Subject: Pop-up socket tower for worktops

Hello,

We supply kitchen and office fitters. Their customers want power in the middle of an island or a long desk, where there is no wall, and want it out of sight when not in use. Please design a pop-up socket tower that is pulled up by hand. We expect to sell 30,000 a year as a mid-priced product: it must look right beside a steel hob, but fitters do compare prices.

It goes into a 100 mm round hole in wooden or laminate worktops 10 to 40 mm thick. On top it may cover 135 mm across and, when closed, stand 8 mm high. Underneath there is 140 mm across, and 320 mm down from the worktop's surface, cord included. It should weigh no more than 1 kg.

We need two earthed 16 A, 230 V outlets to CEE 7/3, which also take Europlugs, and two USB-A ports that give 0.9 A each at the same time. People stand at the worktop and should see the holes without stooping.

One hand must raise it and free it for lowering, with no more than 20 N. It must not drop when let go halfway, or come out of the top. Raised, it has to carry a hand leaning on it with 100 N, and plugs pushed home with 75 N. Rooms are dry (IP20), but worktops are wiped daily and the cut edge must not swell.

The fitter brings his own round cord, 3 x 1.5 mm2 and 7.5 to 9 mm thick. He must be able to connect it from below without taking the tower apart, and it must hold against a 60 N pull.

The maker is a plastics moulder with a small press shop. He has no unscrewing moulds, and he cannot get a mains converter circuit of his own approved.

Regards

The designer's answer:

**What the hole leaves me**

Everything starts from the 100 mm hole. A fixed sleeve goes through it, and a column slides in the sleeve. The sleeve is 99.4 mm over its outside and its bore is 92.6 mm at the narrowest, so the column can be 92 mm across. Two outlets and a charger have to fit behind its front, one above the other.

Outlets facing straight out would be the shortest stack, at 49 mm each. But a person standing 0.7 m away, with eyes 0.7 m above the worktop, looks down at 45 degrees and would not see into the wells. I lean both outlets back by 45 degrees. Each then takes 68 mm of height, 38 mm more for the pair. The column's profile becomes 63.5 (foot) + 2 x 68 + 49 (charger) + 0.5 (play) + 12 (filler under the lid) = 261 mm. Lowered, the tower reaches about 272 mm below the worktop's surface. That leaves 48 mm of the 320 for the cord to turn, so I can afford the lean.

**Holding on to the worktop**

Screws through the flange would sit about 5 mm from the cut edge of a chipboard hole and break out. I clamp instead: a 121 mm flange above and a ring nut below. A strong hand turns the nut with perhaps 10 N·m. At a friction of 0.2 on thread and face that gives about 450 N. The thread rises 6 mm a turn on a 99.4 mm diameter, an angle of 1.1 degrees, so it holds itself.

Without unscrewing moulds, a nut with a full inside thread can't be made. One turn is enough: its 1.4 mm section over 297 mm of length gives about 415 mm2 in shear, or 1.1 MPa, which ABS bears for years. Cavity and core meet along that turn and draw straight. The sleeve's long thread is on the outside, where two side cores form it. A 3 mm ring of closed-cell EPDM sponge under the flange starts at the edge of the hole, keeps wiping water out of the cut, and keeps the nut under load.

**The column**

A moulded tube drawn lengthwise would taper 2.7 mm a side over 261 mm at 0.6 degrees of draft, against 0.3 mm of play in the sleeve. An aluminium extrusion has no taper. The same die also gives it grooves for the inserts, screw ports, and side channels that run on two keys in the sleeve. The skin is 1.6 mm; 3 mm would add about 0.2 kg to the heaviest piece and use up the 1 kg. It is sawn, drilled and anodised. Because people touch it, it is earthed by an M4 bolt through its side wall, on a seat that must be left bare; the model doesn't show that yet.

**Up, held, and down**

A gas strut would lift the column for the user. But it must push from a fixed point below the lowered column, so it needs a frame in the 48 mm I have kept for the cord. The hand does the lifting. Pressing the tail of a hinged flap in the lid tips its front up as a grip.

Friction alone can't hold the column up: it would have to resist 100 N, and so would the hand that raises it. I separate the two jobs. Two felt pads in the bore, squeezed 0.3 to 0.5 mm by the column, drag with about its own weight, which I estimate at 8 N with the cord hanging from it. A sprung acetal catch carries the real load. It clicks out over the rim and overlaps it by 3.4 mm. If the user keeps pulling, the foot meets the lower ends of the keys 1.5 mm later, and the column can't leave the sleeve.

The thumb presses about 27 mm above the middle of the catch's slide. A slider only 14 mm long would jam at a friction of about 0.27, which plastic on plastic can reach. Two runners stretch the guide to 54 mm, and then jamming needs a friction near 1.

**Mains**

An outlet is a white polycarbonate face with a 17.5 mm deep well, and a glass-filled PBT base behind it. One screw pulls the two together and traps the angled carrier between them. The contacts are 0.6 mm phosphor bronze. They grip 12.5 mm below the well's floor, because the first 10 mm of a Europlug's pins are sleeved. Their necks are 5.4 x 0.6 = 3.2 mm2, above the 3 mm2 I set myself for 16 A. Each contact has its own crimp barrel for the wire that comes and the wire that goes on, so the outlets need no screw terminals.

The maker can't get his own converter approved, so the charger board is to carry a bought, potted 5 V module. It costs more than loose parts, and I have yet to choose and draw it.

The fitter's cord comes up through a rounded 10 mm mouth in a small cover, is clamped there, and ends in a bought three-pole terminal in the foot. He takes off only that cover.

**Making and assembling it**

At 30,000 a year every plastic piece earns its own mould. I keep walls near 2 mm and use few slides. The black housings round live parts are flame-retardant PC-ABS. Trim ring and inlays are blanked from 0.5 mm brushed stainless and sunk flush; gasket and pads are cut on steel-rule dies. Screws, terminal, USB socket and earth hardware are bought.

The outlets are wired first. Charger and outlets then slide into the profile from below as one wired string. The earth tag is bolted from the open top before filler, flap and cap close it, and the lid inlay hides the cap's screws. The catch goes into the foot, the sleeve over the foot, and the column on top. The foot's screws trap the sleeve. Terminal, cover and nut come last.

**Check against the brief**

- Hole 100 mm: met, 99.4 mm. Worktops of 10 to 40 mm: met, the thread serves up to 45.
- On top: met, 121 mm across and 5.5 mm high with the gasket squeezed (6.5 before).
- Underneath: met but for the cord, 127 mm over the nut's lugs and 272 mm deep, with 48 mm left for the cord. Not shown: that a 9 mm cord can turn in there, and where the 201 mm of slack goes when the column is lowered. Its loop must be laid out before release.
- Mass: estimated at 0.8 kg, to be weighed.
- Outlets and Europlugs: drawn to CEE 7/3; to be tested with gauges, and for heating at 16 A. The two share the 16 A of the one cord.
- USB 1.8 A in all: not met until a module is chosen that fits the board. Its heat, about 3 W, is to be tested in the vented case.
- Seeing the holes: met, 45 degrees. The USB ports face straight out, but their mouths lie only about 1 mm behind the face.
- One hand, 20 N: to be tested. I estimate 8 + 8 = 16 N to lift, with some 3 N more where the catch is cammed in, and 10 N to release, or 15 N if friction reaches 0.4.
- Staying put halfway: not met yet, since drag and weight are close. Felt can't keep between the 8 N that holds and the 20 - 8 - 3 = 9 N that one hand can still overcome. A constant-force spring on the sleeve must carry about 4 N of the column, so that the felt may drag with anything from 8 - 4 = 4 N to 9 + 4 = 13 N; room for it has to be found, and the hold tested, also after wear.
- Not coming out of the top: met, by foot and keys. They overlap by about 2 x 2 mm on each side, where 20 N presses with under 3 MPa.
- 100 N on top: to be tested. With the column's weight, the catch's runners see about 10 MPa.
- 75 N on a plug: to be tested. I estimate that the face bears only about 57 N lastingly, though roughly twice that for the moment of a push.
- Cord pull of 60 N: to be tested. The clamp closes to 6.5 mm, less at its ribs.
- Connecting from below: met, two screws free the cover, and its 10 mm mouth passes the 9 mm cord.
- Dry cut edge: flange and gasket cover it; the seal is to be tested. IP20: to be tested with the finger probe.
- Price: not costed; pieces, moulds and assembly must be, before release.

Two weak spots I can't accept. The lid has no seal: the trough under the flap holds a few millilitres, and more runs out down the column's front, into the leaning wells. Lid and flap need seals, and the flap a light spring to press it on its own, since only its few grams keep it shut. The trough needs a drain clear of live parts; all of it is to be tested with water, and the seals may stiffen the first pull. The outlets have no shutters, which some markets demand. A child could reach live contacts with a wire, so both outlets need them, at the cost of room behind the wells.

Two others stay open. The earth strip has only 2.7 mm2 beside its screw hole. It carries fault current only, but bronze conducts far worse than copper: its heating until the breaker trips must be worked out, and the strip widened if it gets too hot. The catch's tab stands close to the lower outlet, so an angled plug may touch it, or even press it and free the column. The tab must become lower, or the outlet sit higher, until such plugs clear it.

**Open points**

Not yet in the model that follows, and each holds up its release:
- outlets that stay dry under a spill
- pin holes closed to children
- a column that stays put halfway
- a 5 V module for the charger board
- a bare seat for the earth bolt
- an earth strip shown to bear the fault current
- a catch that angled plugs can't press
- a laid-out loop for the cord

design.py (build123d, millimetres) builds the pieces and their assembly, and ends with product, the parts list, where each made piece names the folder of its shop programs. Its other words: bodies: what moves as one, the first standing still; joins: how the copies of a body hold; joints: a tree, each at 0 in the pose drawn; after: joints that move first; holds_by: the pair that keeps a setting, or hand, or load; stops: copies that meet at the end of a range; springs: their two ends; cables: drawn only; order: each copy with the way it comes from, and how far; show: about six seconds of the product at work; stands: false if it is held, hung or bolted down; mounted: what a wall, door or bench holds; comes_out: pulls right out; carries: the load of its use; yearly: how many are made in a year; spec: the ratings, loads, sizes and flows of such a product. Part 1 of 2:

FILE: design.py
"""Pull-up socket tower for a worktop: two CEE 7/3 outlets and a twin USB-A charger."""
from math import cos, radians, sin, sqrt, tan

from build123d import *


DRAFT, WALL, PLAY = 0.6, 2, 0.3
LEAN = tan(radians(DRAFT))
PILOT, CLEAR = 2.3, 3.2  # holes for 2.9 thread-forming screws

# Sleeve, trim, gasket and nut; z = 0 is the rim
RIM = 77
SLEEVE_H, SLEEVE_R = 74, 49.7  # passes a 100 worktop hole
BORE_R, WAIST, SEAT_R = 46.3, 14, 47.5
FLANGE_R, FLANGE_T = 60.5, 3.5
TRIM_RI, TRIM_RO, SHEET = 50, 57.2, 0.5
PITCH, TURNS, THREAD_Z = 6, 11, -77.3
GROOVE_W, GROOVE_DEPTH, FLANK = 1.8, 1.5, 12
KEY_X, KEY_W, KEY_END = 40.5, 3, -65.5
PADS_AT, PAD_ARC, PAD_H, PAD_T = (45, 135), 30, 6, 2  # felt, as cut; it presses the column on the keys and drags with about its weight
PAD_Z, PAD_R = -13.3, SEAT_R - 0.05
GASKET_RI, GASKET_R, GASKET_T = 50, 59, 3  # as cut; the nut, tightened by hand, squeezes a third out of it
NUT_TOP, NUT_H, NUT_R, NUT_FLANGE_R, NUT_FLANGE_T = -FLANGE_T - GASKET_T, 30, 53, 60.2, 3
NUT_RIBS, NUT_RIB_D, NUT_RIB_AT = 18, 4.2, 5
LUGS_AT, LUG_R, LUG_D = (-155, -75, 25, 105), 58.8, 9
RIDGE_Z, RIDGE_TURN = THREAD_Z + 9 * PITCH, 0.95  # one turn, for a mould without an unscrewing core
NUT_TRAVEL = 10 * PITCH

# Column profile; the front of the inserts lies at y = FRONT
COLUMN_R, SKIN, FRONT, WINDOW = 46, 1.6, -13.5, 24.8
RAIL_X, RAIL_Y, RAIL_T = 35, -17, 2.5
SIDE_X, WING_Y, BEAD_Y, BEAD = 31, 17.5, 15.2, 2.5
LIP, SLOT = 1.3, 1.9  # groove for the carriers
PORT_D, PORT_WALL, PORT_GAP = 2.4, 1.5, 1.2
CAP_PORTS = ((27.7, -3), (32.5, 20.8))
STUD_Y, STUD_DROP, STUD_HOLE, STUD_TAG_AT = 4.5, 8, 4.3, 35  # earth bolt M4 through the side wall, behind the cap's tongue
VENT_D, VENTS_Y, VENT_DROP = 3, (2, 8.5), 26
FOOT_Z, PROFILE_L = KEY_END - 1.5, 261
SCREWS = [(s * x, y) for x, y in CAP_PORTS for s in (-1, 1)]

# Top cap, flap and filler; z = 0 is the profile's top end
TOP = RIM + FOOT_Z + PROFILE_L
LID_R, LID_T, LID_HOLLOW, SEAM_Y, SEAM = 47.2, 7, 4.7, -17.7, 1.3
INLAY_R, INLAY_EDGE = 45, 2
TONGUE_Y, TONGUE_L, GUSSET_L = WING_Y - KEY_W - 0.8, 15.5, 11.5
HINGE_Y, HINGE_Z, TRUNNION_D, TRUNNION_L = -8.5, 2.5, 4, 3.5
TAIL_X, TAIL_END, NOTCH_END, TROUGH_END = 14, 0.5, 1.8, 4.5  # pressed down, the tail tips the flap up as a grip
TOE_END, BEAM_Y, BEAM_X, BEAM_Z = 3.5, 7.2, 27, -9  # the tail's toe bears under the cap, which a beam stiffens
FLAP_RIB_PITCH, FLAP_OPEN, FILLER_H = 22, 90 - DRAFT, 12
DRAIN_X, DRAIN_W, DRAIN_H = 10, 4, 2  # two notches in the filler's top edge
STROKE = TOP + LID_T - RIM

# Carriers; y = 0 is the front, z = 0 the middle of the insert
INSERT, CARRIER_X, FRAME_T, FIN_X, FIN_T = 45, WINDOW - PLAY, 3, 28, 1.5
TILT, OUTLET_PITCH, CARRIER_TOP = 45, 68, 38
CEILING, UNDERSIDE, CREASE_Y = 35.5, -33.5, -8.5  # where the two slopes meet the front; the line across the underside
STACK_PLAY = 0.5  # the carriers stand on the foot, clear of the filler
CHARGER_Z = TOP - FILLER_H - STACK_PLAY - CARRIER_X
OUTLETS_Z = [CHARGER_Z - CARRIER_X - CARRIER_TOP - k * OUTLET_PITCH for k in range(2)]
CASE_X, CASE_Z, CASE_DEPTH, CASE_WALL = 14.3, 22.4, 53.4, 1.8
BOSS_X, BOSS_D, BOSS_END = 19.3, 5.8, 10
BOARD_L, BOARD_W, BOARD_T, BOARD_X, BOARD_Y = 51.5, 43.2, 1.6, -9.5, 1.7
LEAD_PADS = ((48.7, -8), (48.7, -16.5))  # line and neutral on the board
USB_MOUTH, USB_PITCH, USB_SHELL, USB_NOSE = (5.12, 12.5), 8.6, (15.4, 14.4, 17), 1  # USB type A
USB_LEGS = [(x, side * 6.57) for x in (9.27, 14.95) for side in (-1, 1)]

# Outlet to CEE 7/3; z = 0 is the seat on the carrier
FACE_T, WELL_D, WELL_DEPTH, WELL_WALL = 1.5, 39, 17.5, 1.5
PIN_PITCH, PIN_HOLE, GUIDE_X, GUIDE_Z, KEYWAY, WINDOW_Y = 19, 5.5, 16.5, -1.5, 5.4, 14.4
KEYWAY_BEVEL = 1.5  # passes the nose of a CEE 7/16 plug, 36 x 14.4 at most
FLOOR = FACE_T - WELL_DEPTH
DECK = FLOOR - WALL - 0.2
POCKET_W, POCKET_Y, POCKET_Z, BASE_WALL = 9.4, (-4.2, 14.2), -42, 1.3
STRIP_T, BRIDGE_T, BEND = 0.6, 0.8, 2  # contacts, earth bridge, and bend radius in thicknesses
CRIMP_L, CURL, CURL_LEG = 6, 270, 1.5  # each contact ends in a barrel for two wires of 1.5 mm2, drawn before it is crimped; its leg in thicknesses
TERMINAL_Y, EARTH_X, EARTH_Y, ARM_Y = 11.2, 8, -12.5, (-11, -7)  # the barrels, and the arm that carries the earth's
LEAF_W, NECK_W, CLIP_W, BRIDGE_W, BRIDGE_Z = 8, 5.4, 5, 6.6, -22.8
LEAF = [(4.2, 0.3), (1.7, 13.5), (2.8, 16.3)]  # middle line of one contact leaf; its waist, 3 wide, grips 3.8 to 4.8 pins, and its spread tip stays clear of the pocket
COLLAR_Z = POCKET_Z + LEAF[-1][1] + 0.4  # the waist lies 12.5 under the floor, past the 10 long sleeves of a CEE 7/16 plug
CLIP = [(19.9, 0.4), (19.8, 25.1), (15, 18.3), (17.8, 9.8)]  # middle line of one earth clip; a plug 32 across spreads it with 7 N
POSTS, TROUGH_X, TROUGH_Y, BOSS_Z = (35, 34.6), BRIDGE_W / 2 + 0.2, 16.5, -33
POLES = (-PIN_PITCH / 2, PIN_PITCH / 2)
TAIL_WINDOW_Y = 7.4  # from here the pockets are open for the crimping tool

# Foot and catch; z = 0 is the rim
FOOT_R, FOOT_T, SKIRT, PEGS_AT, PEG_D = 46.4, 2.5, 5.5, (-155, -90, -25, 50, 130), 2
HOUSING_R, HOUSING_TOP, HOUSING_Y, HOUSING_BACK, BACK_Z = 44.5, 7.5, -22, -10.4, -8.9
RAMP_Y, RAMP, KNEE_R = -23, 41, 8  # the housing's ends rise from the rim and round into its top
NECK_Z = (-11, -4)  # below this the housing is wider, and bears in the sleeve
SHOULDER = OUTLETS_Z[1] + CARRIER_TOP - OUTLET_PITCH - RIM
CATCH_X, CATCH_R, CATCH_BACK, TAB_R, TAB_H, TAB_CORNER = 15, 45.7, -40, 51, 15.5, 8
CATCH_TRAVEL, SLIDER_Z, SLIDER_H, POCKET_END = 6, -18.5, 13, -13.4
WEB_Y, STEM_D, STEM_END = -27.5, 6, -10.8
RUNNER_X, RUNNER_END, RUNNER_H = 12.9, 20, 6  # two runners make the catch's guide twice as long as the thumb is above it
SPRING_D, SPRING_WIRE, SPRING_FREE, SPRING_FITTED = 8.4, 0.5, 23, POCKET_END - WEB_Y

# Terminal bay in the foot, and its cover; the sizes suit a cord of 3 x 1.5 mm2, 7.4 to 9.4 across
FOOT_UNDER, BAY_X, BAY_Y, BAY_CORNER, BAY_TOP = FOOT_Z - FOOT_T, 19, (-10.8, 38.5), 5, -27.3
STRIP_Y, STRIP_Z, WIRES_Y, WIRES_SLOT = 17.5, BAY_TOP - 8, 33.5, (28, 6)
COVER_SCREWS, SADDLE_Y, SADDLE_H = ((-23, 9), (23, 9)), 8, 9
CORD_HOLE, MOUTH_R, CORD_Y = 10, 4, SADDLE_Y - 5.3
CLAMP_PITCH, CLAMP_GAP, CLAMP_Z, CLAMP_T = 18, 6.5, 4.5, 4

UP = (Align.CENTER, Align.CENTER, Align.MIN)
DOWN = (Align.CENTER, Align.CENTER, Align.MAX)


def outline(points):
    return Face(Wire.make_polygon(points))


def span(x0, x1, y0, y1):
    return Face.make_rect(abs(x1 - x0), abs(y1 - y0)).moved(Location(((x0 + x1) / 2, (y0 + y1) / 2)))


def segment(radius, y0, y1):
    """The part of a circle between two chords."""
    return Face(Wire.make_circle(radius)) & span(-70, 70, y0, y1)


def rounded(width, height, radius):
    with BuildSketch() as sketch:
        RectangleRounded(width, height, radius)
    return sketch.sketch


def both_sides(points):
    return [*points, *[(-x, y) for x, y in reversed(points)]]


def prism(points, plane=Plane.YZ, half=70):
    """An outline drawn through the whole piece."""
    return Solid.extrude(plane.offset(-half) * outline(points), plane.z_dir * 2 * half)


def drafted(sketch, start, end, plane=Plane.XY, draft=DRAFT):
    """A sketch carried from one level to another, narrowing by the draft."""
    with BuildPart(mode=Mode.PRIVATE) as body:
        with BuildSketch(plane.offset(start)) as section:
            add(sketch)
        faces = [f if f.normal_at().dot(plane.z_dir) * (end - start) > 0 else -f for f in section.sketch.faces()]
        extrude(faces, abs(end - start), taper=draft)
    return body.part


def pin(d, start, end, at=(0, 0), plane=Plane.XY, draft=DRAFT):
    """A drafted boss or core pin, d across at its start."""
    way = plane.z_dir * (1 if end > start else -1)
    length = abs(end - start)
    return Solid.make_cone(d / 2, d / 2 - length * tan(radians(draft)), length, Plane(plane.from_local_coords((*at, start)), z_dir=way))


def turned(points):
    return Solid.revolve(Plane.XZ * outline(points), 360, Axis.Z)


def coil(points, z, turns=1):
    """A section (r, z) swept along the thread's helix."""
    path = Wire([Edge.make_helix(PITCH, PITCH * turns, SLEEVE_R, center=(0, 0, z))])
    return Solid.sweep(Plane.XZ * outline([(r, z + h) for r, h in points]), path, is_frenet=True)


def thread_section(r0, r1, play=0):
    half = lambda r: GROOVE_W / 2 - play + (r - SLEEVE_R) * tan(radians(FLANK))
    return [(r0, -half(r0)), (r1, -half(r1)), (r1, half(r1)), (r0, half(r0))]


BACK = Plane(origin=(0, 0, 0), x_dir=(-1, 0, 0), z_dir=(0, 1, 0))  # sketches across the column, levels along y


def sector(angle):
    """A wedge about the x axis."""
    return prism([(0, 0), (60, -60 * tan(radians(angle / 2))), (60, 60 * tan(radians(angle / 2)))], Plane.XY)


def make_sleeve():
    bottom_r = BORE_R + (SLEEVE_H - WAIST) * LEAN
    with BuildPart() as sleeve:
        with BuildSketch(Plane.XZ) as section:
            Polygon((bottom_r, 3 - SLEEVE_H), (bottom_r + 0.6, -SLEEVE_H), (SLEEVE_R - 1.1, -SLEEVE_H), (SLEEVE_R, 2 - SLEEVE_H), (SLEEVE_R, -FLANGE_T), (FLANGE_R, -FLANGE_T),
                    (FLANGE_R - 0.05, 0), (TRIM_RO + 0.2, 0), (TRIM_RO + 0.2, -SHEET), (TRIM_RI - 0.2, -SHEET), (TRIM_RI - 0.2, 0), (SEAT_R + 0.1, 0),
                    (SEAT_R, -LID_T), (BORE_R + 0.1, -LID_T), (BORE_R, -WAIST), align=None)
            fillet(section.vertices().group_by(Axis.Y)[-1].sort_by(Axis.X)[-1], 2.2)
        revolve(axis=Axis.Z)
        for side in (-1, 1):  # keys that guide the column and stop the foot
            key = segment(SEAT_R + 0.5, WING_Y - PLAY - KEY_W, WING_Y - PLAY) & span(side * KEY_X, side * 70, -70, 70)
            add(drafted(key, -WAIST, KEY_END))
        ramp = turned([(0, -WAIST + 0.5), (BORE_R - 0.2, -WAIST + 0.5), (SEAT_R, -LID_T), (0, -LID_T)])  # lets the catch past the lid's seat
        add(ramp & prism([(0, 0), (-25, -55), (25, -55)], Plane.XY), mode=Mode.SUBTRACT)
        for angle in PADS_AT:  # seats of the brake pads
            add((pin(2 * SEAT_R, -LID_T, PAD_Z) & sector(PAD_ARC + 1)).rotate(Axis.Z, angle), mode=Mode.SUBTRACT)
        groove = coil(thread_section(SLEEVE_R - GROOVE_DEPTH, SLEEVE_R + 0.5), THREAD_Z)
        for turn in range(TURNS):
            add(groove.moved(Location((0, 0, turn * PITCH))), mode=Mode.SUBTRACT)
    return sleeve.part


def ring(inner, outer, thickness):
    with BuildPart() as flat:
        with BuildSketch():
            Circle(outer)
            Circle(inner, mode=Mode.SUBTRACT)
        extrude(amount=thickness)
    return flat.part


def make_trim_ring():
    return ring(TRIM_RI, TRIM_RO, SHEET)


def make_gasket():
    return ring(GASKET_RI, GASKET_R, GASKET_T)


def make_brake_pad():
    return ring(PAD_R - PAD_T, PAD_R, PAD_H) & sector(PAD_ARC)


def under_ridge(radius):
    """The drafted room under the nut's turn of thread."""
    return coil([(SLEEVE_R - 4, -PITCH - 1), (radius + 0.15, -PITCH - 1), (radius, 0), (SLEEVE_R - 3, 0)], RIDGE_Z, RIDGE_TURN)


def make_ring_nut():
    bore, under, end = SLEEVE_R + PLAY, NUT_TOP - NUT_FLANGE_T, NUT_TOP - NUT_H
    bands = [(NUT_R - 0.25 * k - step, z) for k, z in enumerate((under - 5, under - 13)) for step in (0.1, 0.22)]
    with BuildPart() as nut:
        add(turned([(bore + 0.2, NUT_TOP), (NUT_FLANGE_R - 0.05, NUT_TOP), (NUT_FLANGE_R, under), (NUT_R, under), *bands, (NUT_R - 0.7, end),
                    (bore + 0.75, end), (bore + 0.5, RIDGE_Z - 0.3), (bore - 0.05, RIDGE_Z - 0.3)]))
        add(under_ridge(bore + 0.15), mode=Mode.SUBTRACT)
        with PolarLocations(NUT_R + 0.3, NUT_RIBS, NUT_RIB_AT):
            add(pin(NUT_RIB_D, under, end, draft=1))
        for angle in LUGS_AT:  # the pips bite into the worktop's underside
            with Locations(Rot(0, 0, angle)):
                add(pin(LUG_D, under, NUT_TOP, (LUG_R, 0), draft=2))
                add(pin(2.8, NUT_TOP, NUT_TOP + 1.5, (LUG_R + 2.6, 0), draft=20))
        with Locations(Rot(0, 0, LUGS_AT[0] - 8) * Pos(NUT_R, 0, end)):
            Box(8, 8, 4, mode=Mode.SUBTRACT)
        add(coil(thread_section(SLEEVE_R - GROOVE_DEPTH + PLAY, bore + 0.7, 0.2), RIDGE_Z, RIDGE_TURN))
    return nut.part


def profile_section():
    inside, groove = SIDE_X - SKIN, FRONT + LIP
    with BuildSketch() as section:
        Circle(COLUMN_R)
        add(outline([(0, FRONT), (WINDOW + 1, FRONT), (RAIL_X, RAIL_Y), (50, RAIL_Y), (50, RAIL_Y + RAIL_T), (RAIL_X, RAIL_Y + RAIL_T),
                     (SIDE_X, FRONT + 0.5), (SIDE_X, WING_Y), (50, WING_Y), (50, 50), (0, 50)]), mode=Mode.INTERSECT)
        with BuildSketch(mode=Mode.SUBTRACT):
            Circle(COLUMN_R - SKIN)
            add(outline([(0, RAIL_Y), (WINDOW, RAIL_Y), (WINDOW, groove), (inside, groove), (inside, groove + SLOT), (WINDOW, groove + SLOT),
                         (WINDOW, groove + SLOT + SKIN), (inside, groove + SLOT + SKIN), (inside, WING_Y + SKIN), (50, WING_Y + SKIN), (50, 50), (0, 50)]), mode=Mode.INTERSECT)
        fillet([v for v in section.vertices() if v.X > SIDE_X + 5], 0.8)
        with Locations((SIDE_X + BEAD / 2 - 0.5, BEAD_Y)):
            SlotOverall(BEAD + 1, 1.5)
        for port, opening in zip(CAP_PORTS, (180, 90)):
            with Locations(Location(port, opening)):
                Circle(PORT_D / 2 + PORT_WALL)
                Rectangle(PORT_D / 2 + PORT_WALL, PORT_D + 2 * PORT_WALL, align=(Align.MAX, Align.CENTER))
                Circle(PORT_D / 2, mode=Mode.SUBTRACT)
                add(outline([(0, -PORT_GAP / 4), (3, -PORT_GAP), (3, PORT_GAP), (0, PORT_GAP / 4)]), mode=Mode.SUBTRACT)
        mirror(about=Plane.YZ)
    return section.sketch


def make_profile():
    with BuildPart() as profile:
        extrude(profile_section(), PROFILE_L, dir=(0, 0, 1))
        with Locations(*[Location((0, y, PROFILE_L - VENT_DROP), (0, 90, 0)) for y in VENTS_Y]):
            Cylinder(VENT_D / 2, 2 * SIDE_X + 2, mode=Mode.SUBTRACT)
        with Locations(Location((SIDE_X, STUD_Y, PROFILE_L - STUD_DROP), (0, 90, 0))):
            Cylinder(STUD_HOLE / 2, 4 * SKIN, mode=Mode.SUBTRACT)
    return profile.part


def channel(radius, inset=0):
    """What fills the profile's right side channel."""
    x, y = SIDE_X + PLAY + inset, RAIL_Y + RAIL_T + PLAY + inset
    return segment(radius - inset, y, TONGUE_Y - inset) & outline([(x, y + 1.5), (RAIL_X + inset / 2, y), (70, y), (70, 70), (x, 70)])


def lid_inlay_outline(grow=0):
    with BuildSketch() as inlay:
        add(segment(INLAY_R, SEAM_Y + SEAM / 2 + INLAY_EDGE, 70))
        add(span(-TAIL_X - INLAY_EDGE, TAIL_X + INLAY_EDGE, -70, TROUGH_END + INLAY_EDGE), mode=Mode.SUBTRACT)
        fillet(inlay.vertices(), 1.5)
        offset(amount=grow)
    return inlay.sketch


def flap_inlay_outline(grow=0):
    with BuildSketch() as inlay:
        add(segment(INLAY_R, -70, SEAM_Y - SEAM / 2 - INLAY_EDGE))
        fillet(inlay.vertices().group_by(Axis.Y)[-1], 1.5)
        offset(amount=grow)
    return inlay.sketch


def make_lid_inlay():
    return extrude(lid_inlay_outline(), SHEET, dir=(0, 0, 1))


def make_flap_inlay():
    return extrude(flap_inlay_outline(), SHEET, dir=(0, 0, 1))


def toe_room():
    plan = span(-TAIL_X - 0.5, TAIL_X + 0.5, HINGE_Y, BEAM_Y)
    return drafted(plan, 0, LID_HOLLOW) & prism([(NOTCH_END - 1, 0), (NOTCH_END - 0.1, LID_HOLLOW), (BEAM_Y, LID_HOLLOW), (BEAM_Y, 0)])


def bearing_plan(wall=0):
    x, y = TAIL_X + TRUNNION_L + wall, TRUNNION_D / 2 + 0.2 + wall
    return span(-x, x, HINGE_Y - y, HINGE_Y + y)


def make_top_cap():
    front, notch = SEAM_Y + SEAM / 2, TAIL_X + PLAY
    with BuildPart() as tongue:
        add(drafted(channel(LID_R - WALL + 0.2), LID_HOLLOW, -TONGUE_L, draft=1))
        fillet([e for e in tongue.edges() if abs(e.tangent_at().Z) > 0.9 and e.center().X > RAIL_X and e.center().Y > 0], 3)
        add(drafted(segment(LID_R - 2 * WALL + 0.3, -30, TONGUE_Y - WALL), -TONGUE_L, LID_HOLLOW, draft=1), mode=Mode.SUBTRACT)
        gusset = prism([(SIDE_X + 0.7, -TONGUE_L), (SIDE_X + 5, -TONGUE_L), (SIDE_X + 2.5, -TONGUE_L - GUSSET_L), (SIDE_X + 0.9, -TONGUE_L - GUSSET_L)], Plane.XZ)
        add(gusset & drafted(span(0, 70, TONGUE_Y - 1.95, TONGUE_Y - 0.4), -TONGUE_L, -TONGUE_L - GUSSET_L))
    with BuildPart() as cap:
        add(drafted(segment(LID_R, front, 70), 0, LID_T, draft=1))
        fillet(cap.edges().group_by(Axis.Z)[-1], 1)
        with BuildPart(mode=Mode.SUBTRACT):  # hollow underside
            add(drafted(segment(LID_R - WALL, front + 1.8, 70), 0, LID_HOLLOW, draft=1.5))
            add([drafted(plan, LID_HOLLOW, 0) for plan in (span(-notch - 2.4, notch + 2.4, -70, BEAM_Y + 1), bearing_plan(1.4))], mode=Mode.SUBTRACT)
            add([pin(9.4, LID_HOLLOW, 0, at, draft=1) for at in SCREWS], mode=Mode.SUBTRACT)
        add([tongue.part, tongue.part.mirror(Plane.YZ)])
        add(drafted(span(-BEAM_X, BEAM_X, BEAM_Y, BEAM_Y + WALL), LID_HOLLOW, BEAM_Z) & prism(both_sides([(BEAM_X + BEAM_Z, BEAM_Z), (BEAM_X + LID_T, LID_T)]), Plane.XZ))
        add(drafted(span(-notch - 0.1, notch + 0.1, -30, NOTCH_END), LID_T, 0), mode=Mode.SUBTRACT)
        add([drafted(bearing_plan(), 0, LID_HOLLOW), toe_room()], mode=Mode.SUBTRACT)  # bearings and stop of the flap
        with Locations((0, 0, LID_T - SHEET)):
            add(extrude(lid_inlay_outline(0.2), SHEET, dir=(0, 0, 1), mode=Mode.PRIVATE), mode=Mode.SUBTRACT)
        for at in SCREWS:
            add([pin(6.2, LID_T, WALL, at), pin(CLEAR, WALL, 0, at)], mode=Mode.SUBTRACT)
    return cap.part

def make_flap():
    rear = SEAM_Y - SEAM / 2
    with BuildPart() as flap:
        add([drafted(segment(LID_R, -70, rear), HINGE_Z, LID_T), drafted(segment(LID_R, -70, rear), HINGE_Z, 1, draft=8)])
        fillet(flap.edges().group_by(Axis.Z)[-1], 1)
        add(drafted(segment(COLUMN_R - 0.4, -70, rear - 0.4), 1, -0.5))
        for y, z in ((TAIL_END, LID_T), (TOE_END, LID_HOLLOW), (TOE_END, 0)):
            add(drafted(span(-TAIL_X, TAIL_X, rear - 1.5, y), HINGE_Z, z))
        with Locations(Location((0, HINGE_Y, HINGE_Z), (0, 90, 0))):
            Cylinder(TRUNNION_D / 2, 2 * (TAIL_X + TRUNNION_L - PLAY))
        with BuildPart(mode=Mode.SUBTRACT):
            add(drafted(segment(LID_R - 3.2, -70, rear - 3), -0.5, LID_HOLLOW))
            add(drafted(span(WALL - TAIL_X, TAIL_X - WALL, rear, TAIL_END - WALL), 0, LID_HOLLOW))
            add(drafted(span(WALL - TAIL_X, TAIL_X - WALL, HINGE_Y, TOE_END - 1.5), 0, LID_HOLLOW - WALL))
            for x, y in ((-FLAP_RIB_PITCH, -50), (0, -50), (FLAP_RIB_PITCH, -50), (-TAIL_X / 2 + 0.7, rear - 1), (TAIL_X / 2 - 0.7, rear - 1)):
                add(drafted(span(x - 0.7, x + 0.7, y, 10), LID_HOLLOW, 0), mode=Mode.SUBTRACT)
        with Locations((0, 0, LID_T - SHEET)):
            add(extrude(flap_inlay_outline(0.2), SHEET, dir=(0, 0, 1), mode=Mode.PRIVATE), mode=Mode.SUBTRACT)
    return flap.part

def drains():
    return [drafted(span(x - DRAIN_W / 2, x + DRAIN_W / 2, FRONT - 1, HINGE_Y), 0, -DRAIN_H, draft=5) for x in (-DRAIN_X, DRAIN_X)]


def make_filler():
    """Hangs by two ears on the profile and closes the front; it props the flap, its trough takes the tail, and its posts shut the bearings.
    The trough is closed against the cap behind and at the sides, so that a spill runs out at the front."""
    trough, fin = TAIL_X + 0.5, FRONT + FRAME_T
    with BuildPart() as filler:
        add(drafted(outline(both_sides([(CARRIER_X, FRONT), (CARRIER_X, fin - FIN_T), (FIN_X, fin - FIN_T), (FIN_X, fin), (CARRIER_X - WALL, fin),
                                        (CARRIER_X - WALL, FRONT + WALL), (trough + WALL, FRONT + WALL), (trough + WALL, TROUGH_END + WALL)])), 0, -FILLER_H))
        add(drafted(bearing_plan(1.4), 0, -SKIN))
        add(drafted(span(-trough, trough, HINGE_Y - HINGE_Z, TROUGH_END), 0, SKIN - FILLER_H), mode=Mode.SUBTRACT)
        add(drafted(span(-TAIL_X - 0.3, TAIL_X + 0.3, TROUGH_END, TROUGH_END + WALL), 0, LID_HOLLOW - 0.2))  # dam
        add(drains(), mode=Mode.SUBTRACT)
        add([drafted(span(side * (CARRIER_X - WALL), side * (FIN_X + 1), FRONT, FRONT + LIP + SLOT + SKIN), 0, 2.5) for side in (-1, 1)])
        with Locations((-trough - WALL / 2, HINGE_Y), (trough + WALL / 2, HINGE_Y)):
            Box(WALL, TRUNNION_D - 0.4, HINGE_Z - TRUNNION_D / 2 - 0.1, align=UP)
    return filler.part


def board_guides(start, end, reach):
    """Four ribs that hold the board's edges."""
    ribs = [span(-x - 0.7, -x + 0.7, side * (BOARD_W / 2 - 1), side * reach) for x in (BOARD_X - 0.9, BOARD_X + BOARD_T + 0.9) for side in (-1, 1)]
    return [drafted(rib, start, end, BACK) for rib in ribs]


def case_room():
    return drafted(rounded(2 * CASE_X, 2 * CASE_Z, 0.8), FRAME_T - FIN_T, CASE_DEPTH, BACK)


def make_charger_carrier():
    floor, end = FRAME_T - FIN_T, CASE_DEPTH + CASE_WALL
    with BuildPart() as carrier:
        with BuildSketch(BACK):
            RectangleRounded(2 * CARRIER_X, 2 * CARRIER_X, 0.8)
        extrude(amount=floor)
        with BuildSketch(BACK.offset(floor)):
            Rectangle(2 * FIN_X, 2 * CARRIER_X)
        extrude(amount=FIN_T)
        with BuildSketch(BACK):
            RectangleRounded(INSERT + 1, INSERT + 1, 1.2)
        extrude(amount=floor, mode=Mode.SUBTRACT)
        add(drafted(rounded(2 * (CASE_X + CASE_WALL), 2 * (CASE_Z + CASE_WALL), 2.5), FRAME_T, end, BACK))
        with Locations((0, -FRONT)):  # the case's rear corners clear the profile
            Cylinder(COLUMN_R - SKIN - 0.8, 2 * CARRIER_X + 1, mode=Mode.INTERSECT)
        for x in (-BOSS_X, BOSS_X):
            add(pin(BOSS_D + 3.6, FRAME_T, BOSS_END + CASE_WALL, (x, 0), BACK))
            add([pin(BOSS_D + 0.4, floor, BOSS_END, (x, 0), BACK), pin(CLEAR, BOSS_END, BOSS_END + CASE_WALL, (x, 0), BACK)], mode=Mode.SUBTRACT)
        add(case_room(), mode=Mode.SUBTRACT)
        add(board_guides(CASE_DEPTH, CASE_DEPTH - 5, CASE_Z))
        add(drafted(span(-9, 1, -CASE_Z - 4, -CASE_Z + 3), end, end - 8, BACK), mode=Mode.SUBTRACT)  # way out for the leads
        for x in (-9, -4, 1):  # vents
            with Locations(BACK.offset(CASE_DEPTH) * Pos(x, 0)):
                Box(2, 24, CASE_WALL, align=UP, mode=Mode.SUBTRACT)
    return carrier.part


def make_charger_face():
    back, nest = FRAME_T - FIN_T, BOARD_Y - USB_NOSE
    with BuildPart() as face:
        add(drafted(rounded(INSERT, INSERT, 1), back, back - WALL, BACK))
        chamfer(face.edges().group_by(Axis.Y)[0], 0.3)
        for x in (-BOSS_X, BOSS_X):
            add(pin(BOSS_D, back, BOSS_END, (x, 0), BACK))
            add(pin(PILOT + 0.1, BOSS_END, back, (x, 0), BACK), mode=Mode.SUBTRACT)
        add(board_guides(back, back + 4, BOARD_W / 2 + 0.4))
        add(drafted(rounded(USB_SHELL[0] + 0.5, USB_SHELL[1] + 0.5, 0.5), back, nest - 0.1, BACK), mode=Mode.SUBTRACT)
        with BuildSketch(BACK):
            with GridLocations(USB_PITCH, 1, 2, 1):
                RectangleRounded(USB_MOUTH[0] + 0.4, USB_MOUTH[1] + 0.8, 0.5)
        extrude(amount=WALL, both=True, mode=Mode.SUBTRACT)
    return face.part


def make_charger_board():
    with BuildPart() as board:
        with Locations((BOARD_L / 2, 0)):
            Box(BOARD_L, BOARD_W, BOARD_T, align=UP)
        with Locations(*USB_LEGS):
            Hole(1.15)
        with Locations(*LEAD_PADS):
            Hole(1.1)
    return board.part


def make_usb_shell():
    """Twin USB-A receptacle, standing on the board's top face."""
    high, wide, long = USB_SHELL
    with BuildPart() as shell:
        with BuildSketch(Plane.YZ.offset(-USB_NOSE)):
            with Locations((0, high / 2)):
                RectangleRounded(wide, high, 0.8)
        extrude(amount=long)
        with Locations(*[(-USB_NOSE, 0, high / 2 + side * USB_PITCH / 2) for side in (-1, 1)]):
            Box(18, USB_MOUTH[1], USB_MOUTH[0], mode=Mode.SUBTRACT)
        with Locations(*USB_LEGS):
            Box(1.8, 0.3, BOARD_T + 1, align=DOWN)
    return shell.part


def make_usb_tongues():
    with BuildPart() as tongues:
        with Locations(*[(4.5 - USB_NOSE, 0, USB_SHELL[0] / 2 + side * USB_PITCH / 2 - 1.1) for side in (-1, 1)]):
            Box(9, 11.1, 1.84)
    return tongues.part


def seat_plane():
    return Plane(origin=(0, 0, 0), x_dir=(1, 0, 0), z_dir=(0, -cos(radians(TILT)), sin(radians(TILT))))


def carrier_recess():
    plan = both_sides([(INSERT / 2 + 0.4, 0), (INSERT / 2 + 0.15, CEILING / 2)])
    return prism([(0, 0), (CEILING / 2, CEILING / 2), (0, CEILING)]) & prism(plan, Plane.XY)


def carrier_hollow():
    behind, under, over = WALL * sqrt(2), UNDERSIDE + 2.3, CARRIER_TOP + 0.5
    side = [((over + behind) / 2, (over - behind) / 2), ((under + behind) / 2, (under - behind) / 2), (-0.2, under + 0.2), (-0.2, -36), (30, -42), (30, 44), (-1, over + 1)]
    return prism(side) & prism(both_sides([(INSERT / 2 - 0.4, -17), (INSERT / 2 + 0.15, 30)]), Plane.XY)


def make_angled_carrier():
    behind, over, bottom = WALL * sqrt(2), CARRIER_TOP + 0.5, CARRIER_TOP - OUTLET_PITCH
    side = [(UNDERSIDE / 2, UNDERSIDE / 2), (0, 0), (0, CARRIER_TOP), (FRAME_T, CARRIER_TOP), (FRAME_T, over - FRAME_T), ((over + behind) / 2, (over - behind) / 2),
            (FRAME_T, FRAME_T - behind), (FRAME_T, bottom), (0, bottom), (-0.2, bottom - 0.2), (-0.2, UNDERSIDE + 1), (-1, UNDERSIDE + 1),
            (CREASE_Y + 0.7, UNDERSIDE - CREASE_Y - 0.7), (CREASE_Y + 0.7, UNDERSIDE - CREASE_Y - 0.05), (CREASE_Y, UNDERSIDE - CREASE_Y)]
    plan = [(CARRIER_X - 0.2, -17), (CARRIER_X, 0), (CARRIER_X, FRAME_T - FIN_T), (FIN_X, FRAME_T - FIN_T), (FIN_X, FRAME_T), (CARRIER_X, FRAME_T), (CARRIER_X - 0.2, 21)]
    with BuildPart() as carrier:
        add(prism(side) & prism(both_sides(plan), Plane.XY))
        add([carrier_recess(), carrier_hollow()], mode=Mode.SUBTRACT)
        with Locations(seat_plane()):
            Cylinder(WELL_D / 2 + WELL_WALL + 0.2, WALL, align=DOWN, mode=Mode.SUBTRACT)
    return carrier.part


def clip_windows():
    return [drafted(span(-CLIP_W / 2 - 0.5, CLIP_W / 2 + 0.5, side * WINDOW_Y, side * 22), FLOOR - WALL, 0) for side in (-1, 1)]


def make_outlet_face():
    under = FLOOR - WALL
    guide = drafted(outline([(GUIDE_X, KEYWAY / 2 + KEYWAY_BEVEL), (GUIDE_X + KEYWAY_BEVEL, KEYWAY / 2), (25, KEYWAY / 2), (25, 13), (GUIDE_X, 13)]), FLOOR, GUIDE_Z)
    with BuildPart() as face:
        add(drafted(rounded(INSERT, INSERT, 1), 0, FACE_T))
        add(pin(WELL_D + 2 * WELL_WALL, 0, under))
        with BuildPart(mode=Mode.SUBTRACT):
            add(pin(WELL_D, FACE_T, FLOOR))
            for turn in (0, 180):  # guides for the plug, with its keyway between them
                add([rib.rotate(Axis.Z, turn) for rib in (guide, guide.mirror(Plane.XZ))], mode=Mode.SUBTRACT)
        chamfer(face.edges().group_by(Axis.Z)[-1], 0.3)
        add(clip_windows(), mode=Mode.SUBTRACT)
        add(pin(6.4, under, BRIDGE_Z + BRIDGE_T))  # clamps the earth bridge
        for x in POLES:  # tubes hold the contacts' tails down
            add(pin(6, under, POCKET_Z + STRIP_T + 0.1, (x, TERMINAL_Y)))
            add(pin(3.5, POCKET_Z + STRIP_T + 0.1, under + 0.7, (x, TERMINAL_Y)), mode=Mode.SUBTRACT)
        with GridLocations(PIN_PITCH, 1, 2, 1):
            add(pin(8.2, under, COLLAR_Z))  # locates the base, guides the pin and shuts the contact in
            add(turned([(0, FLOOR), (PIN_HOLE / 2 + 0.8, FLOOR), (PIN_HOLE / 2 + 0.05, FLOOR - 0.8), (PIN_HOLE / 2 - 0.05, COLLAR_Z), (0, COLLAR_Z)]), mode=Mode.SUBTRACT)
        add(turned([(0, FLOOR), (2.9, FLOOR), (CLEAR / 2, FLOOR - 1.4), (CLEAR / 2 - 0.06, BRIDGE_Z + BRIDGE_T), (0, BRIDGE_Z + BRIDGE_T)]), mode=Mode.SUBTRACT)
    return face.part


def pocket_plan(x, wall=0):
    """Wide for the leaves, narrow for the tail."""
    leaves, tail, front = POCKET_W / 2 + wall, BRIDGE_W / 2 + 0.45 + wall, POCKET_Y[0] - 0.3 - wall
    return Pos(x, 0) * outline(both_sides([(leaves, front), (leaves, -front), (tail, -front), (tail, POCKET_Y[1] + 0.3 + wall)]))


def base_rooms():
    """The earth bridge's trough and the window for its barrel, the face screw's pilot and the two contact pockets."""
    window = drafted(span(TROUGH_X - 0.5, EARTH_X + CRIMP_L / 2 + 0.6, EARTH_Y - (BEND + 1) * BRIDGE_T - 0.6, ARM_Y[1] + 0.5), DECK, BRIDGE_Z - 1.8)
    return [drafted(span(-TROUGH_X, TROUGH_X, -25, 25), DECK, BRIDGE_Z), window, pin(PILOT + 0.1, BRIDGE_Z, BOSS_Z), *[drafted(pocket_plan(x), DECK, POCKET_Z) for x in POLES]]


def make_contact_base():
    under = DECK - 1.8
    with BuildPart() as base:
        add(drafted(rounded(POSTS[0] + 5, POSTS[1] + 5, 2.5), DECK, under))
        add(drafted(span(-TROUGH_X - 1.5, TROUGH_X + 1.5, -TROUGH_Y, TROUGH_Y), under, BRIDGE_Z - 1.8))
        add(drafted(span(-4.5, 4.5, -2.7, 2.7), BRIDGE_Z, BOSS_Z))
        add([drafted(pocket_plan(x, BASE_WALL), under, POCKET_Z - 1.6) for x in POLES])
        with GridLocations(*POSTS, 2, 2):
            add(pin(3.6, DECK, -WALL))
        with Locations((0, TAIL_WINDOW_Y, POCKET_Z + STRIP_T)):  # bares the barrels, whose wires leave sideways
            Box(50, 20, 3, align=(Align.CENTER, Align.MIN, Align.MAX), mode=Mode.SUBTRACT)
        add(base_rooms(), mode=Mode.SUBTRACT)
    return base.part


def bent(line, width, thickness, plane):
    """Strip bent to a middle line, the same on both sides."""
    with BuildPart() as strip:
        with BuildSketch(plane):
            with BuildLine():
                FilletPolyline(*[(-x, z) for x, z in reversed(line)], *line, radius=(BEND + 0.5) * thickness)
            trace(line_width=thickness)
        extrude(amount=width / 2, both=True)
    return strip.part


def crimp_barrel(x, y, thickness, way):
    """The end of a tongue that runs along y, curled under."""
    edge = Pos(x, y, thickness / 2) * (Plane.XZ * Face.make_rect(CRIMP_L, thickness))
    axis = Axis((x, y, -BEND * thickness), (-way, 0, 0))
    return Solid.revolve(edge, CURL, axis) + Solid.extrude(edge, (0, way * CURL_LEG * thickness, 0)).rotate(axis, CURL)


def tail_outline(end=TERMINAL_Y):
    return both_sides([(NECK_W / 2, LEAF_W / 2), (NECK_W / 2, TERMINAL_Y - 5.5), (CRIMP_L / 2, TERMINAL_Y - 4.5), (CRIMP_L / 2, end)])


def make_pin_contact():
    with BuildPart() as contact:
        add(bent(LEAF, LEAF_W, STRIP_T, Plane.XZ))
        extrude(outline(tail_outline()), STRIP_T, dir=(0, 0, 1))
        add(crimp_barrel(0, TERMINAL_Y, STRIP_T, 1))
    return contact.part


def bridge_outline():
    return both_sides([(CLIP_W / 2, -16), (BRIDGE_W / 2, -15), (BRIDGE_W / 2, 15), (CLIP_W / 2, 16)])


def arm_outline(end=EARTH_Y):
    near, far = EARTH_X - CRIMP_L / 2, EARTH_X + CRIMP_L / 2
    return [(BRIDGE_W / 2, ARM_Y[0]), (near, ARM_Y[0]), (near, end), (far, end), (far, ARM_Y[1]), (BRIDGE_W / 2, ARM_Y[1])]


def make_earth_bridge():
    with BuildPart() as bridge:
        add(bent(CLIP, CLIP_W, BRIDGE_T, Plane.YZ))
        extrude([outline(bridge_outline()), outline(arm_outline())], BRIDGE_T, dir=(0, 0, 1))
        Hole(CLEAR / 2)
        add(crimp_barrel(EARTH_X, EARTH_Y, BRIDGE_T, -1))
    return bridge.part


def catch_room():
    """The pocket and notch in which the catch slides; its stem and runners pass the back wall."""
    x, low, high = CATCH_X + 0.55, SLIDER_Z - SLIDER_H / 2 - 0.55, SLIDER_Z + SLIDER_H / 2 + 0.55
    with BuildPart() as room:
        add(drafted(span(-x - 0.3, x + 0.3, low - 0.3, high + 0.3), -90, STEM_END, BACK))
        add(drafted(span(0.8 - RUNNER_X, RUNNER_X - 0.8, low - 1, high + 1), STEM_END, POCKET_END, BACK), mode=Mode.SUBTRACT)
        add(drafted(span(-x - 0.3, x + 0.3, low - 0.3, 15), -90, CATCH_BACK + CATCH_TRAVEL + 0.2, BACK))
        add(pin(STEM_D + 0.5, POCKET_END, STEM_END, (0, SLIDER_Z), BACK))
    return room.part


def housing_plan(inset=0):
    with BuildSketch() as plan:
        add([segment(FOOT_R - inset, -70, HOUSING_Y - inset), span(inset - CARRIER_X, CARRIER_X - inset, -30, HOUSING_BACK - inset * 1.2)])
        if inset:
            fillet([v for v in plan.vertices() if abs(v.X) > SIDE_X], 1.5)
    return plan.sketch


def housing(wall=0):
    """The catch's housing; with a wall, the room inside it. Behind the ramps it falls away under the lower outlet."""
    top, foot = HOUSING_TOP - wall, (RAMP_Y - wall * sin(radians(RAMP)), -wall * cos(radians(RAMP)))
    knee = foot[0] - (top - foot[1]) / tan(radians(RAMP))
    back = [(POCKET_END, BACK_Z - wall * sqrt(2)), *([] if wall else [(POCKET_END + 0.1, SHOULDER), (0, SHOULDER)])]
    with BuildPart() as body:
        add(drafted(housing_plan(wall), FOOT_UNDER, HOUSING_TOP + 1))
        add(turned([(0, -80), (FOOT_R + 1, -80), (FOOT_R - wall, NECK_Z[0]), (HOUSING_R - wall, NECK_Z[1]), (HOUSING_R - wall - 0.2, HOUSING_TOP + 2), (0, HOUSING_TOP + 2)]), mode=Mode.INTERSECT)
        with BuildSketch(Plane.YZ) as crown:
            Polygon((0, -80), *reversed(back), foot, (knee, top), (-60, top), (-60, -80), align=None)
            fillet(crown.vertices().group_by(Axis.Y)[-1].sort_by(Axis.X)[-1], KNEE_R - wall)
        extrude(amount=70, both=True, mode=Mode.INTERSECT)
    return body.part


def bay_plan(grow=0):
    with BuildSketch() as plan:
        add(span(-BAY_X - grow, BAY_X + grow, BAY_Y[0] - min(grow, WALL - 0.3), BAY_Y[1] + grow))
        fillet(plan.vertices().group_by(Axis.Y)[-1], BAY_CORNER + grow)
    return plan.sketch


def bay_rooms():
    """The terminal bay, and the slot in its roof for the wires."""
    return [drafted(bay_plan(), FOOT_UNDER, BAY_TOP), drafted(Pos(0, WIRES_Y) * rounded(*WIRES_SLOT, 2.5), BAY_TOP, BAY_TOP + WALL)]


def make_foot():
    under, well = FOOT_UNDER, CATCH_BACK + CATCH_TRAVEL + 0.2 + WALL
    shoe, shoe_core = drafted(channel(FOOT_R), under, 0), drafted(channel(FOOT_R, WALL), under, -WALL)
    prop = drafted(span(RAIL_X + 0.3, RAIL_X + 3.3, HOUSING_Y - 1.5, 0), FOOT_Z, SHOULDER - 3) & prism([(-30, FOOT_Z), (RAIL_Y - 0.1, FOOT_Z), (RAIL_Y - PLAY, 0), (-30, 0)])
    with BuildPart() as foot:
        add(turned([(0, FOOT_Z), (COLUMN_R - 0.2, FOOT_Z), (FOOT_R, under), (FOOT_R - 0.05, FOOT_Z - SKIRT), (0, FOOT_Z - SKIRT)]))  # bevelled, to enter the sleeve
        add(pin(2 * (FOOT_R - WALL), FOOT_Z - SKIRT, under), mode=Mode.SUBTRACT)
        for angle in PEGS_AT:
            add(pin(PEG_D - 0.2, FOOT_Z - SKIRT, -RIM, (FOOT_R - 1, 0), draft=2).rotate(Axis.Z, angle))
        add(housing())
        add([shoe, shoe.mirror(Plane.YZ)])  # fill the side channels and bear in the sleeve
        add([prop, prop.mirror(Plane.YZ)])  # lean on the rails when the catch is loaded
        add([drafted(bay_plan(WALL), FOOT_Z, BAY_TOP + WALL), *[pin(6.4, FOOT_Z, under + 10, at) for at in COVER_SCREWS]])
        for side in (-1, 1):  # tracks under the ends of the catch's runners
            add(drafted(span(side * (RUNNER_X - 1), side * (CATCH_X + 0.5), RUNNER_END - 6, RUNNER_END + CATCH_TRAVEL + 1), BAY_TOP + WALL, SLIDER_Z - SLIDER_H / 2 + 0.3))
        with BuildPart(mode=Mode.SUBTRACT):  # cored from below
            add(housing(WALL))
            add(drafted(span(-CATCH_X - 2.8, CATCH_X + 2.8, -60, 0), HOUSING_TOP, SLIDER_Z - SLIDER_H / 2 - PLAY - WALL), mode=Mode.SUBTRACT)
            add([shoe_core, shoe_core.mirror(Plane.YZ)])
        add(catch_room(), mode=Mode.SUBTRACT)
        add(drafted(span(-CATCH_X - 0.5, CATCH_X + 0.5, well + 0.1, POCKET_END - 0.3), HOUSING_TOP, SLIDER_Z + SLIDER_H / 2 + PLAY + WALL), mode=Mode.SUBTRACT)
        add([*bay_rooms(), *[pin(PILOT + 0.1, under, under + 8.5, at) for at in COVER_SCREWS]], mode=Mode.SUBTRACT)
        for x in (-STRIP_PITCH / 2, STRIP_PITCH / 2):  # the supply terminal hangs from the bay's roof
            add([pin(6.2, BAY_TOP, STRIP_Z, (x, STRIP_Y)), drafted(span(x - 0.75, x + 0.75, STRIP_Y - STRIP_W / 2, STRIP_Y + STRIP_W / 2), BAY_TOP, STRIP_Z)])
            add(pin(PILOT + 0.1, STRIP_Z, BAY_TOP + 0.5, (x, STRIP_Y)), mode=Mode.SUBTRACT)
        add([pin(CLEAR, FOOT_Z, under, at) for at in SCREWS], mode=Mode.SUBTRACT)
    return foot.part

def clamp_pilots():
    return [pin(PILOT + 0.1, SADDLE_Y - CLAMP_GAP - 0.1, SADDLE_Y + 3, (x, CLAMP_Z), BACK) for x in (-CLAMP_PITCH / 2, CLAMP_PITCH / 2)]


def make_terminal_cover():
    """The cord comes straight up through a bell mouth and is clamped to the saddle; z = 0 lies on the foot."""
    mouth = -MOUTH_R - 0.5
    with BuildSketch() as plate:
        add(bay_plan(WALL))
        with Locations((0, COVER_SCREWS[1][1])):
            SlotCenterToCenter(2 * COVER_SCREWS[1][0], 8)
    with BuildPart() as cover:
        add([drafted(plate.sketch, 0, -WALL), pin(CORD_HOLE + 2 * MOUTH_R + 2, -WALL, mouth, (0, CORD_Y))])
        add(pin(CORD_HOLE, mouth, 0, (0, CORD_Y)), mode=Mode.SUBTRACT)
        fillet(cover.edges().group_by(Axis.Z)[0].sort_by(SortBy.RADIUS)[0], MOUTH_R)
        add(drafted(bay_plan(-PLAY) & span(-70, 70, SADDLE_Y + 0.5, 70), 0, 4))  # a rim that enters the bay
        add(drafted(bay_plan(-PLAY - 1.5), 4, 0), mode=Mode.SUBTRACT)
        add(drafted(span(PLAY - BAY_X, BAY_X - PLAY, SADDLE_Y, SADDLE_Y + 2.6), 0, SADDLE_H))
        add([drafted(span(x - 3, x + 3, SADDLE_Y - CLAMP_GAP, SADDLE_Y + 1), 0, CLAMP_Z + 3) for x in (-CLAMP_PITCH / 2, CLAMP_PITCH / 2)])
        add([*clamp_pilots(), *[pin(CLEAR, -WALL, 0, at) for at in COVER_SCREWS]], mode=Mode.SUBTRACT)
    return cover.part

def make_catch():
    """The tab's flat underside sits on the rim; its leaning face is the lead-in at the sleeve's lower end."""
    low = SLIDER_Z - SLIDER_H / 2
    front = lambda t: turned([(0, low - 1), (CATCH_R - t, low - 1), (CATCH_R - t, t), (TAB_R - t, t), (TAB_R - t, t + 1.5), (CATCH_R - 0.4 - t, TAB_H + 0.5), (0, TAB_H + 0.5)])
    with BuildSketch() as tab:
        add(span(-CATCH_X, CATCH_X, low, TAB_H))
        fillet(tab.vertices().group_by(Axis.Y)[-1], TAB_CORNER)
    with BuildSketch() as tab_core:
        add(span(WALL - CATCH_X, CATCH_X - WALL, low + SLIDER_H, TAB_H - WALL))
        fillet(tab_core.vertices().group_by(Axis.Y)[-1], TAB_CORNER - WALL)
    room = span(0.5 - RUNNER_X, RUNNER_X - 0.5, low + 1.8, low + SLIDER_H - 1.8)
    with BuildPart() as catch:
        add(drafted(tab.sketch, CATCH_BACK, -TAB_R - 1, BACK) & front(0))
        add(drafted(tab_core.sketch, CATCH_BACK, -TAB_R, BACK) & front(2.2), mode=Mode.SUBTRACT)
        add(drafted(span(-CATCH_X, CATCH_X, low, low + SLIDER_H), CATCH_BACK, RUNNER_END, BACK))  # slider
        add(drafted(span(-RUNNER_X, RUNNER_X, low - 1, 0), RUNNER_END, POCKET_END - CATCH_TRAVEL, BACK), mode=Mode.SUBTRACT)  # leaves two runners, and the inner stop
        add(prism([(STEM_END, low + SLIDER_H), (RUNNER_END, low + RUNNER_H), (RUNNER_END, low + SLIDER_H)]), mode=Mode.SUBTRACT)
        add([drafted(room, -CATCH_R - 1, WEB_Y - WALL, BACK), drafted(room, POCKET_END - CATCH_TRAVEL, WEB_Y, BACK)], mode=Mode.SUBTRACT)
        add(pin(STEM_D + 0.3, WEB_Y, STEM_END, (0, SLIDER_Z), BACK))
        add([pin(PILOT + 0.1, STEM_END, STEM_END - 9.5, (0, SLIDER_Z), BACK), pin(2.8, WEB_Y - WALL, WEB_Y + 5, (0, SLIDER_Z), BACK)], mode=Mode.SUBTRACT)
    return catch.part


def make_catch_spring():  # the room that its coils fill
    return ring(SPRING_D / 2 - SPRING_WIRE, SPRING_D / 2, SPRING_FITTED)


def make_cord_clamp():
    with BuildPart() as clamp:
        with BuildSketch():
            SlotOverall(CLAMP_PITCH + 8, 8)
            with GridLocations(CLAMP_PITCH, 1, 2, 1):
                Circle(CLEAR / 2, mode=Mode.SUBTRACT)
        extrude(amount=CLAMP_T)
        with GridLocations(1, 5, 1, 2):
            Box(CLAMP_PITCH - 7, 1.2, 0.8, align=DOWN)
    return clamp.part


# Bought parts
def make_screw(d, length, head_d, head_h, sunk=False):
    """Cross-recess screw with a pan or a countersunk head."""
    head = [(d / 2, -head_h), (head_d / 2, 0), (0, 0)] if sunk else [(d / 2, 0), (head_d / 2, 0), (head_d / 2, head_h / 2), (head_d / 3, head_h), (0, head_h)]
    with BuildPart() as screw:
        add(turned([(0, -length), (d / 3, -length), (d / 2, d / 4 - length), *head]))
        with Locations((0, 0, 0 if sunk else head_h)):
            for turn in (45, 135):
                Box(d, d / 4, head_h / 2, rotation=(0, 0, turn), align=DOWN, mode=Mode.SUBTRACT)
    return screw.part


STRIP_POLES = 3  # poles
STRIP_PITCH = 11.5  # pitch
STRIP_L = 33.5  # length
STRIP_W = 21  # width, along the wires
STRIP_H = 17.5  # height
STRIP_HOLE = 3.6  # fixing hole between poles
STRIP_TUBE = 6.2  # brass tube diameter
STRIP_BORE = 4.1  # wire hole
STRIP_SCREW = 3.5  # clamp screw thread
STRIP_HEAD = 5.6  # clamp screw's head, slotted, held in its shaft
STRIP_SY = 5.4  # screws from the middle, along the wires


def make_strip_housing():
    mid = 1.2 + STRIP_TUBE / 2
    with BuildPart() as housing:
        with BuildSketch():
            Rectangle(STRIP_L - 2, STRIP_HOLE + 2.4)  # the web that joins the poles
        extrude(amount=2.5)
        with GridLocations(STRIP_PITCH, 1, STRIP_POLES, 1):
            Box(STRIP_PITCH - 1, STRIP_W, mid + STRIP_TUBE / 2 + 0.8, align=(Align.CENTER, Align.CENTER, Align.MIN))
            with Locations((0, -STRIP_SY), (0, STRIP_SY)):
                Cylinder(STRIP_HEAD / 2 + 1.05, STRIP_H, align=(Align.CENTER, Align.CENTER, Align.MIN))
        with GridLocations(STRIP_PITCH, 1, STRIP_POLES - 1, 1):
            Cylinder(STRIP_HOLE / 2, 3 * STRIP_H, mode=Mode.SUBTRACT)  # for the fixing screws, whose heads sit between the towers
        with GridLocations(STRIP_PITCH, 1, STRIP_POLES, 1):
            with Locations(Location((0, 0, mid), (90, 0, 0))):
                Cylinder(STRIP_TUBE / 2 + 0.03, STRIP_W + 1, mode=Mode.SUBTRACT)
            with Locations((0, -STRIP_SY, mid), (0, STRIP_SY, mid)):
                Cylinder(STRIP_SCREW / 2 + 0.5, STRIP_H, align=(Align.CENTER, Align.CENTER, Align.MIN), mode=Mode.SUBTRACT)
            with Locations((0, -STRIP_SY, mid + STRIP_TUBE / 2), (0, STRIP_SY, mid + STRIP_TUBE / 2)):
                Cylinder(STRIP_HEAD / 2 + 0.25, STRIP_H, align=(Align.CENTER, Align.CENTER, Align.MIN), mode=Mode.SUBTRACT)  # room for the head to come down
    return housing.part


def make_strip_tubes():
    with BuildPart() as tubes:
        with GridLocations(STRIP_PITCH, 1, STRIP_POLES, 1):
            with Locations(Location((0, 0, 1.2 + STRIP_TUBE / 2), (90, 0, 0))):
                Cylinder(STRIP_TUBE / 2, STRIP_W - 4)
                Cylinder(STRIP_BORE / 2, STRIP_W, mode=Mode.SUBTRACT)
            with Locations((0, -STRIP_SY, 1.2 + STRIP_TUBE / 2), (0, STRIP_SY, 1.2 + STRIP_TUBE / 2)):
                Cylinder(STRIP_SCREW / 2 + 0.03, STRIP_H, align=(Align.CENTER, Align.CENTER, Align.MIN), mode=Mode.SUBTRACT)
    return tubes.part


def make_strip_screws():
    tip = 1.2 + STRIP_TUBE / 2 + STRIP_BORE / 2
    with BuildPart() as screws:
        with GridLocations(STRIP_PITCH, 1, STRIP_POLES, 1):
            with Locations((0, -STRIP_SY, tip), (0, STRIP_SY, tip)):
                Cylinder(STRIP_SCREW / 2, STRIP_H - 1.5 - tip, align=(Align.CENTER, Align.CENTER, Align.MIN))
            with Locations((0, -STRIP_SY, STRIP_H - 1.5), (0, STRIP_SY, STRIP_H - 1.5)):
                Cylinder(STRIP_HEAD / 2, 0.7 * STRIP_SCREW, align=(Align.CENTER, Align.CENTER, Align.MAX))
                Box(STRIP_HEAD + 1, 0.8, 1.8, mode=Mode.SUBTRACT)
    return screws.part


TAG_M4 = (4.3, 8.5, 7.8)  # hole in the ring, its outer diameter, and from the stud's axis to the sleeve
TAG_T = 0.8  # ring thickness
TAG_H = 10.5  # sleeve length
TAG_BARREL = 4  # barrel's outer diameter; its bore is BARREL - 2 T
TAG_BARRELL = 4.8  # barrel length
TAG_SLEEVE = 4.9  # sleeve diameter before crimping
LOCK_M4, TOOTHED_M4 = (4.1, 7, 1.2), (4.3, 8, 0.5)  # washers: bore, outer diameter, thickness


def make_tag_terminal(hole, across, reach):
    with BuildPart() as terminal:
        with BuildSketch():
            Circle(across / 2)
            with Locations((reach / 2 - 0.1, 0)):
                Rectangle(reach - 0.2, 0.85 * TAG_BARREL)  # the neck, which runs into the barrel
            Circle(hole / 2, mode=Mode.SUBTRACT)
        extrude(amount=TAG_T)
        with BuildSketch(Plane.YZ.offset(reach - 0.8)):
            with Locations((0, TAG_BARREL / 2)):
                Circle(TAG_BARREL / 2)
                Circle(TAG_BARREL / 2 - TAG_T, mode=Mode.SUBTRACT)
        extrude(amount=TAG_BARRELL)
    return terminal.part


def make_tag_sleeve(reach):
    with BuildPart() as sleeve:
        with BuildSketch(Plane.YZ.offset(reach)):
            with Locations((0, TAG_BARREL / 2)):
                Circle(TAG_SLEEVE / 2)
                Circle(TAG_BARREL / 2 + 0.03, mode=Mode.SUBTRACT)
        extrude(amount=TAG_H)
        fillet(sleeve.edges().filter_by(GeomType.CIRCLE).group_by(Axis.X)[-1].sort_by(SortBy.RADIUS)[-1], 0.2)
    return sleeve.part


def make_lock_washer(bore, across, thickness, teeth=0):
    """A split ring or a toothed washer, pressed flat."""
    with BuildPart() as washer:
        add(ring(bore / 2, across / 2, thickness))
        with PolarLocations(across / 2, teeth or 1):
            Box(1.6 if teeth else across / 2, 0.3, thickness, align=UP, mode=Mode.SUBTRACT)
    return washer.part
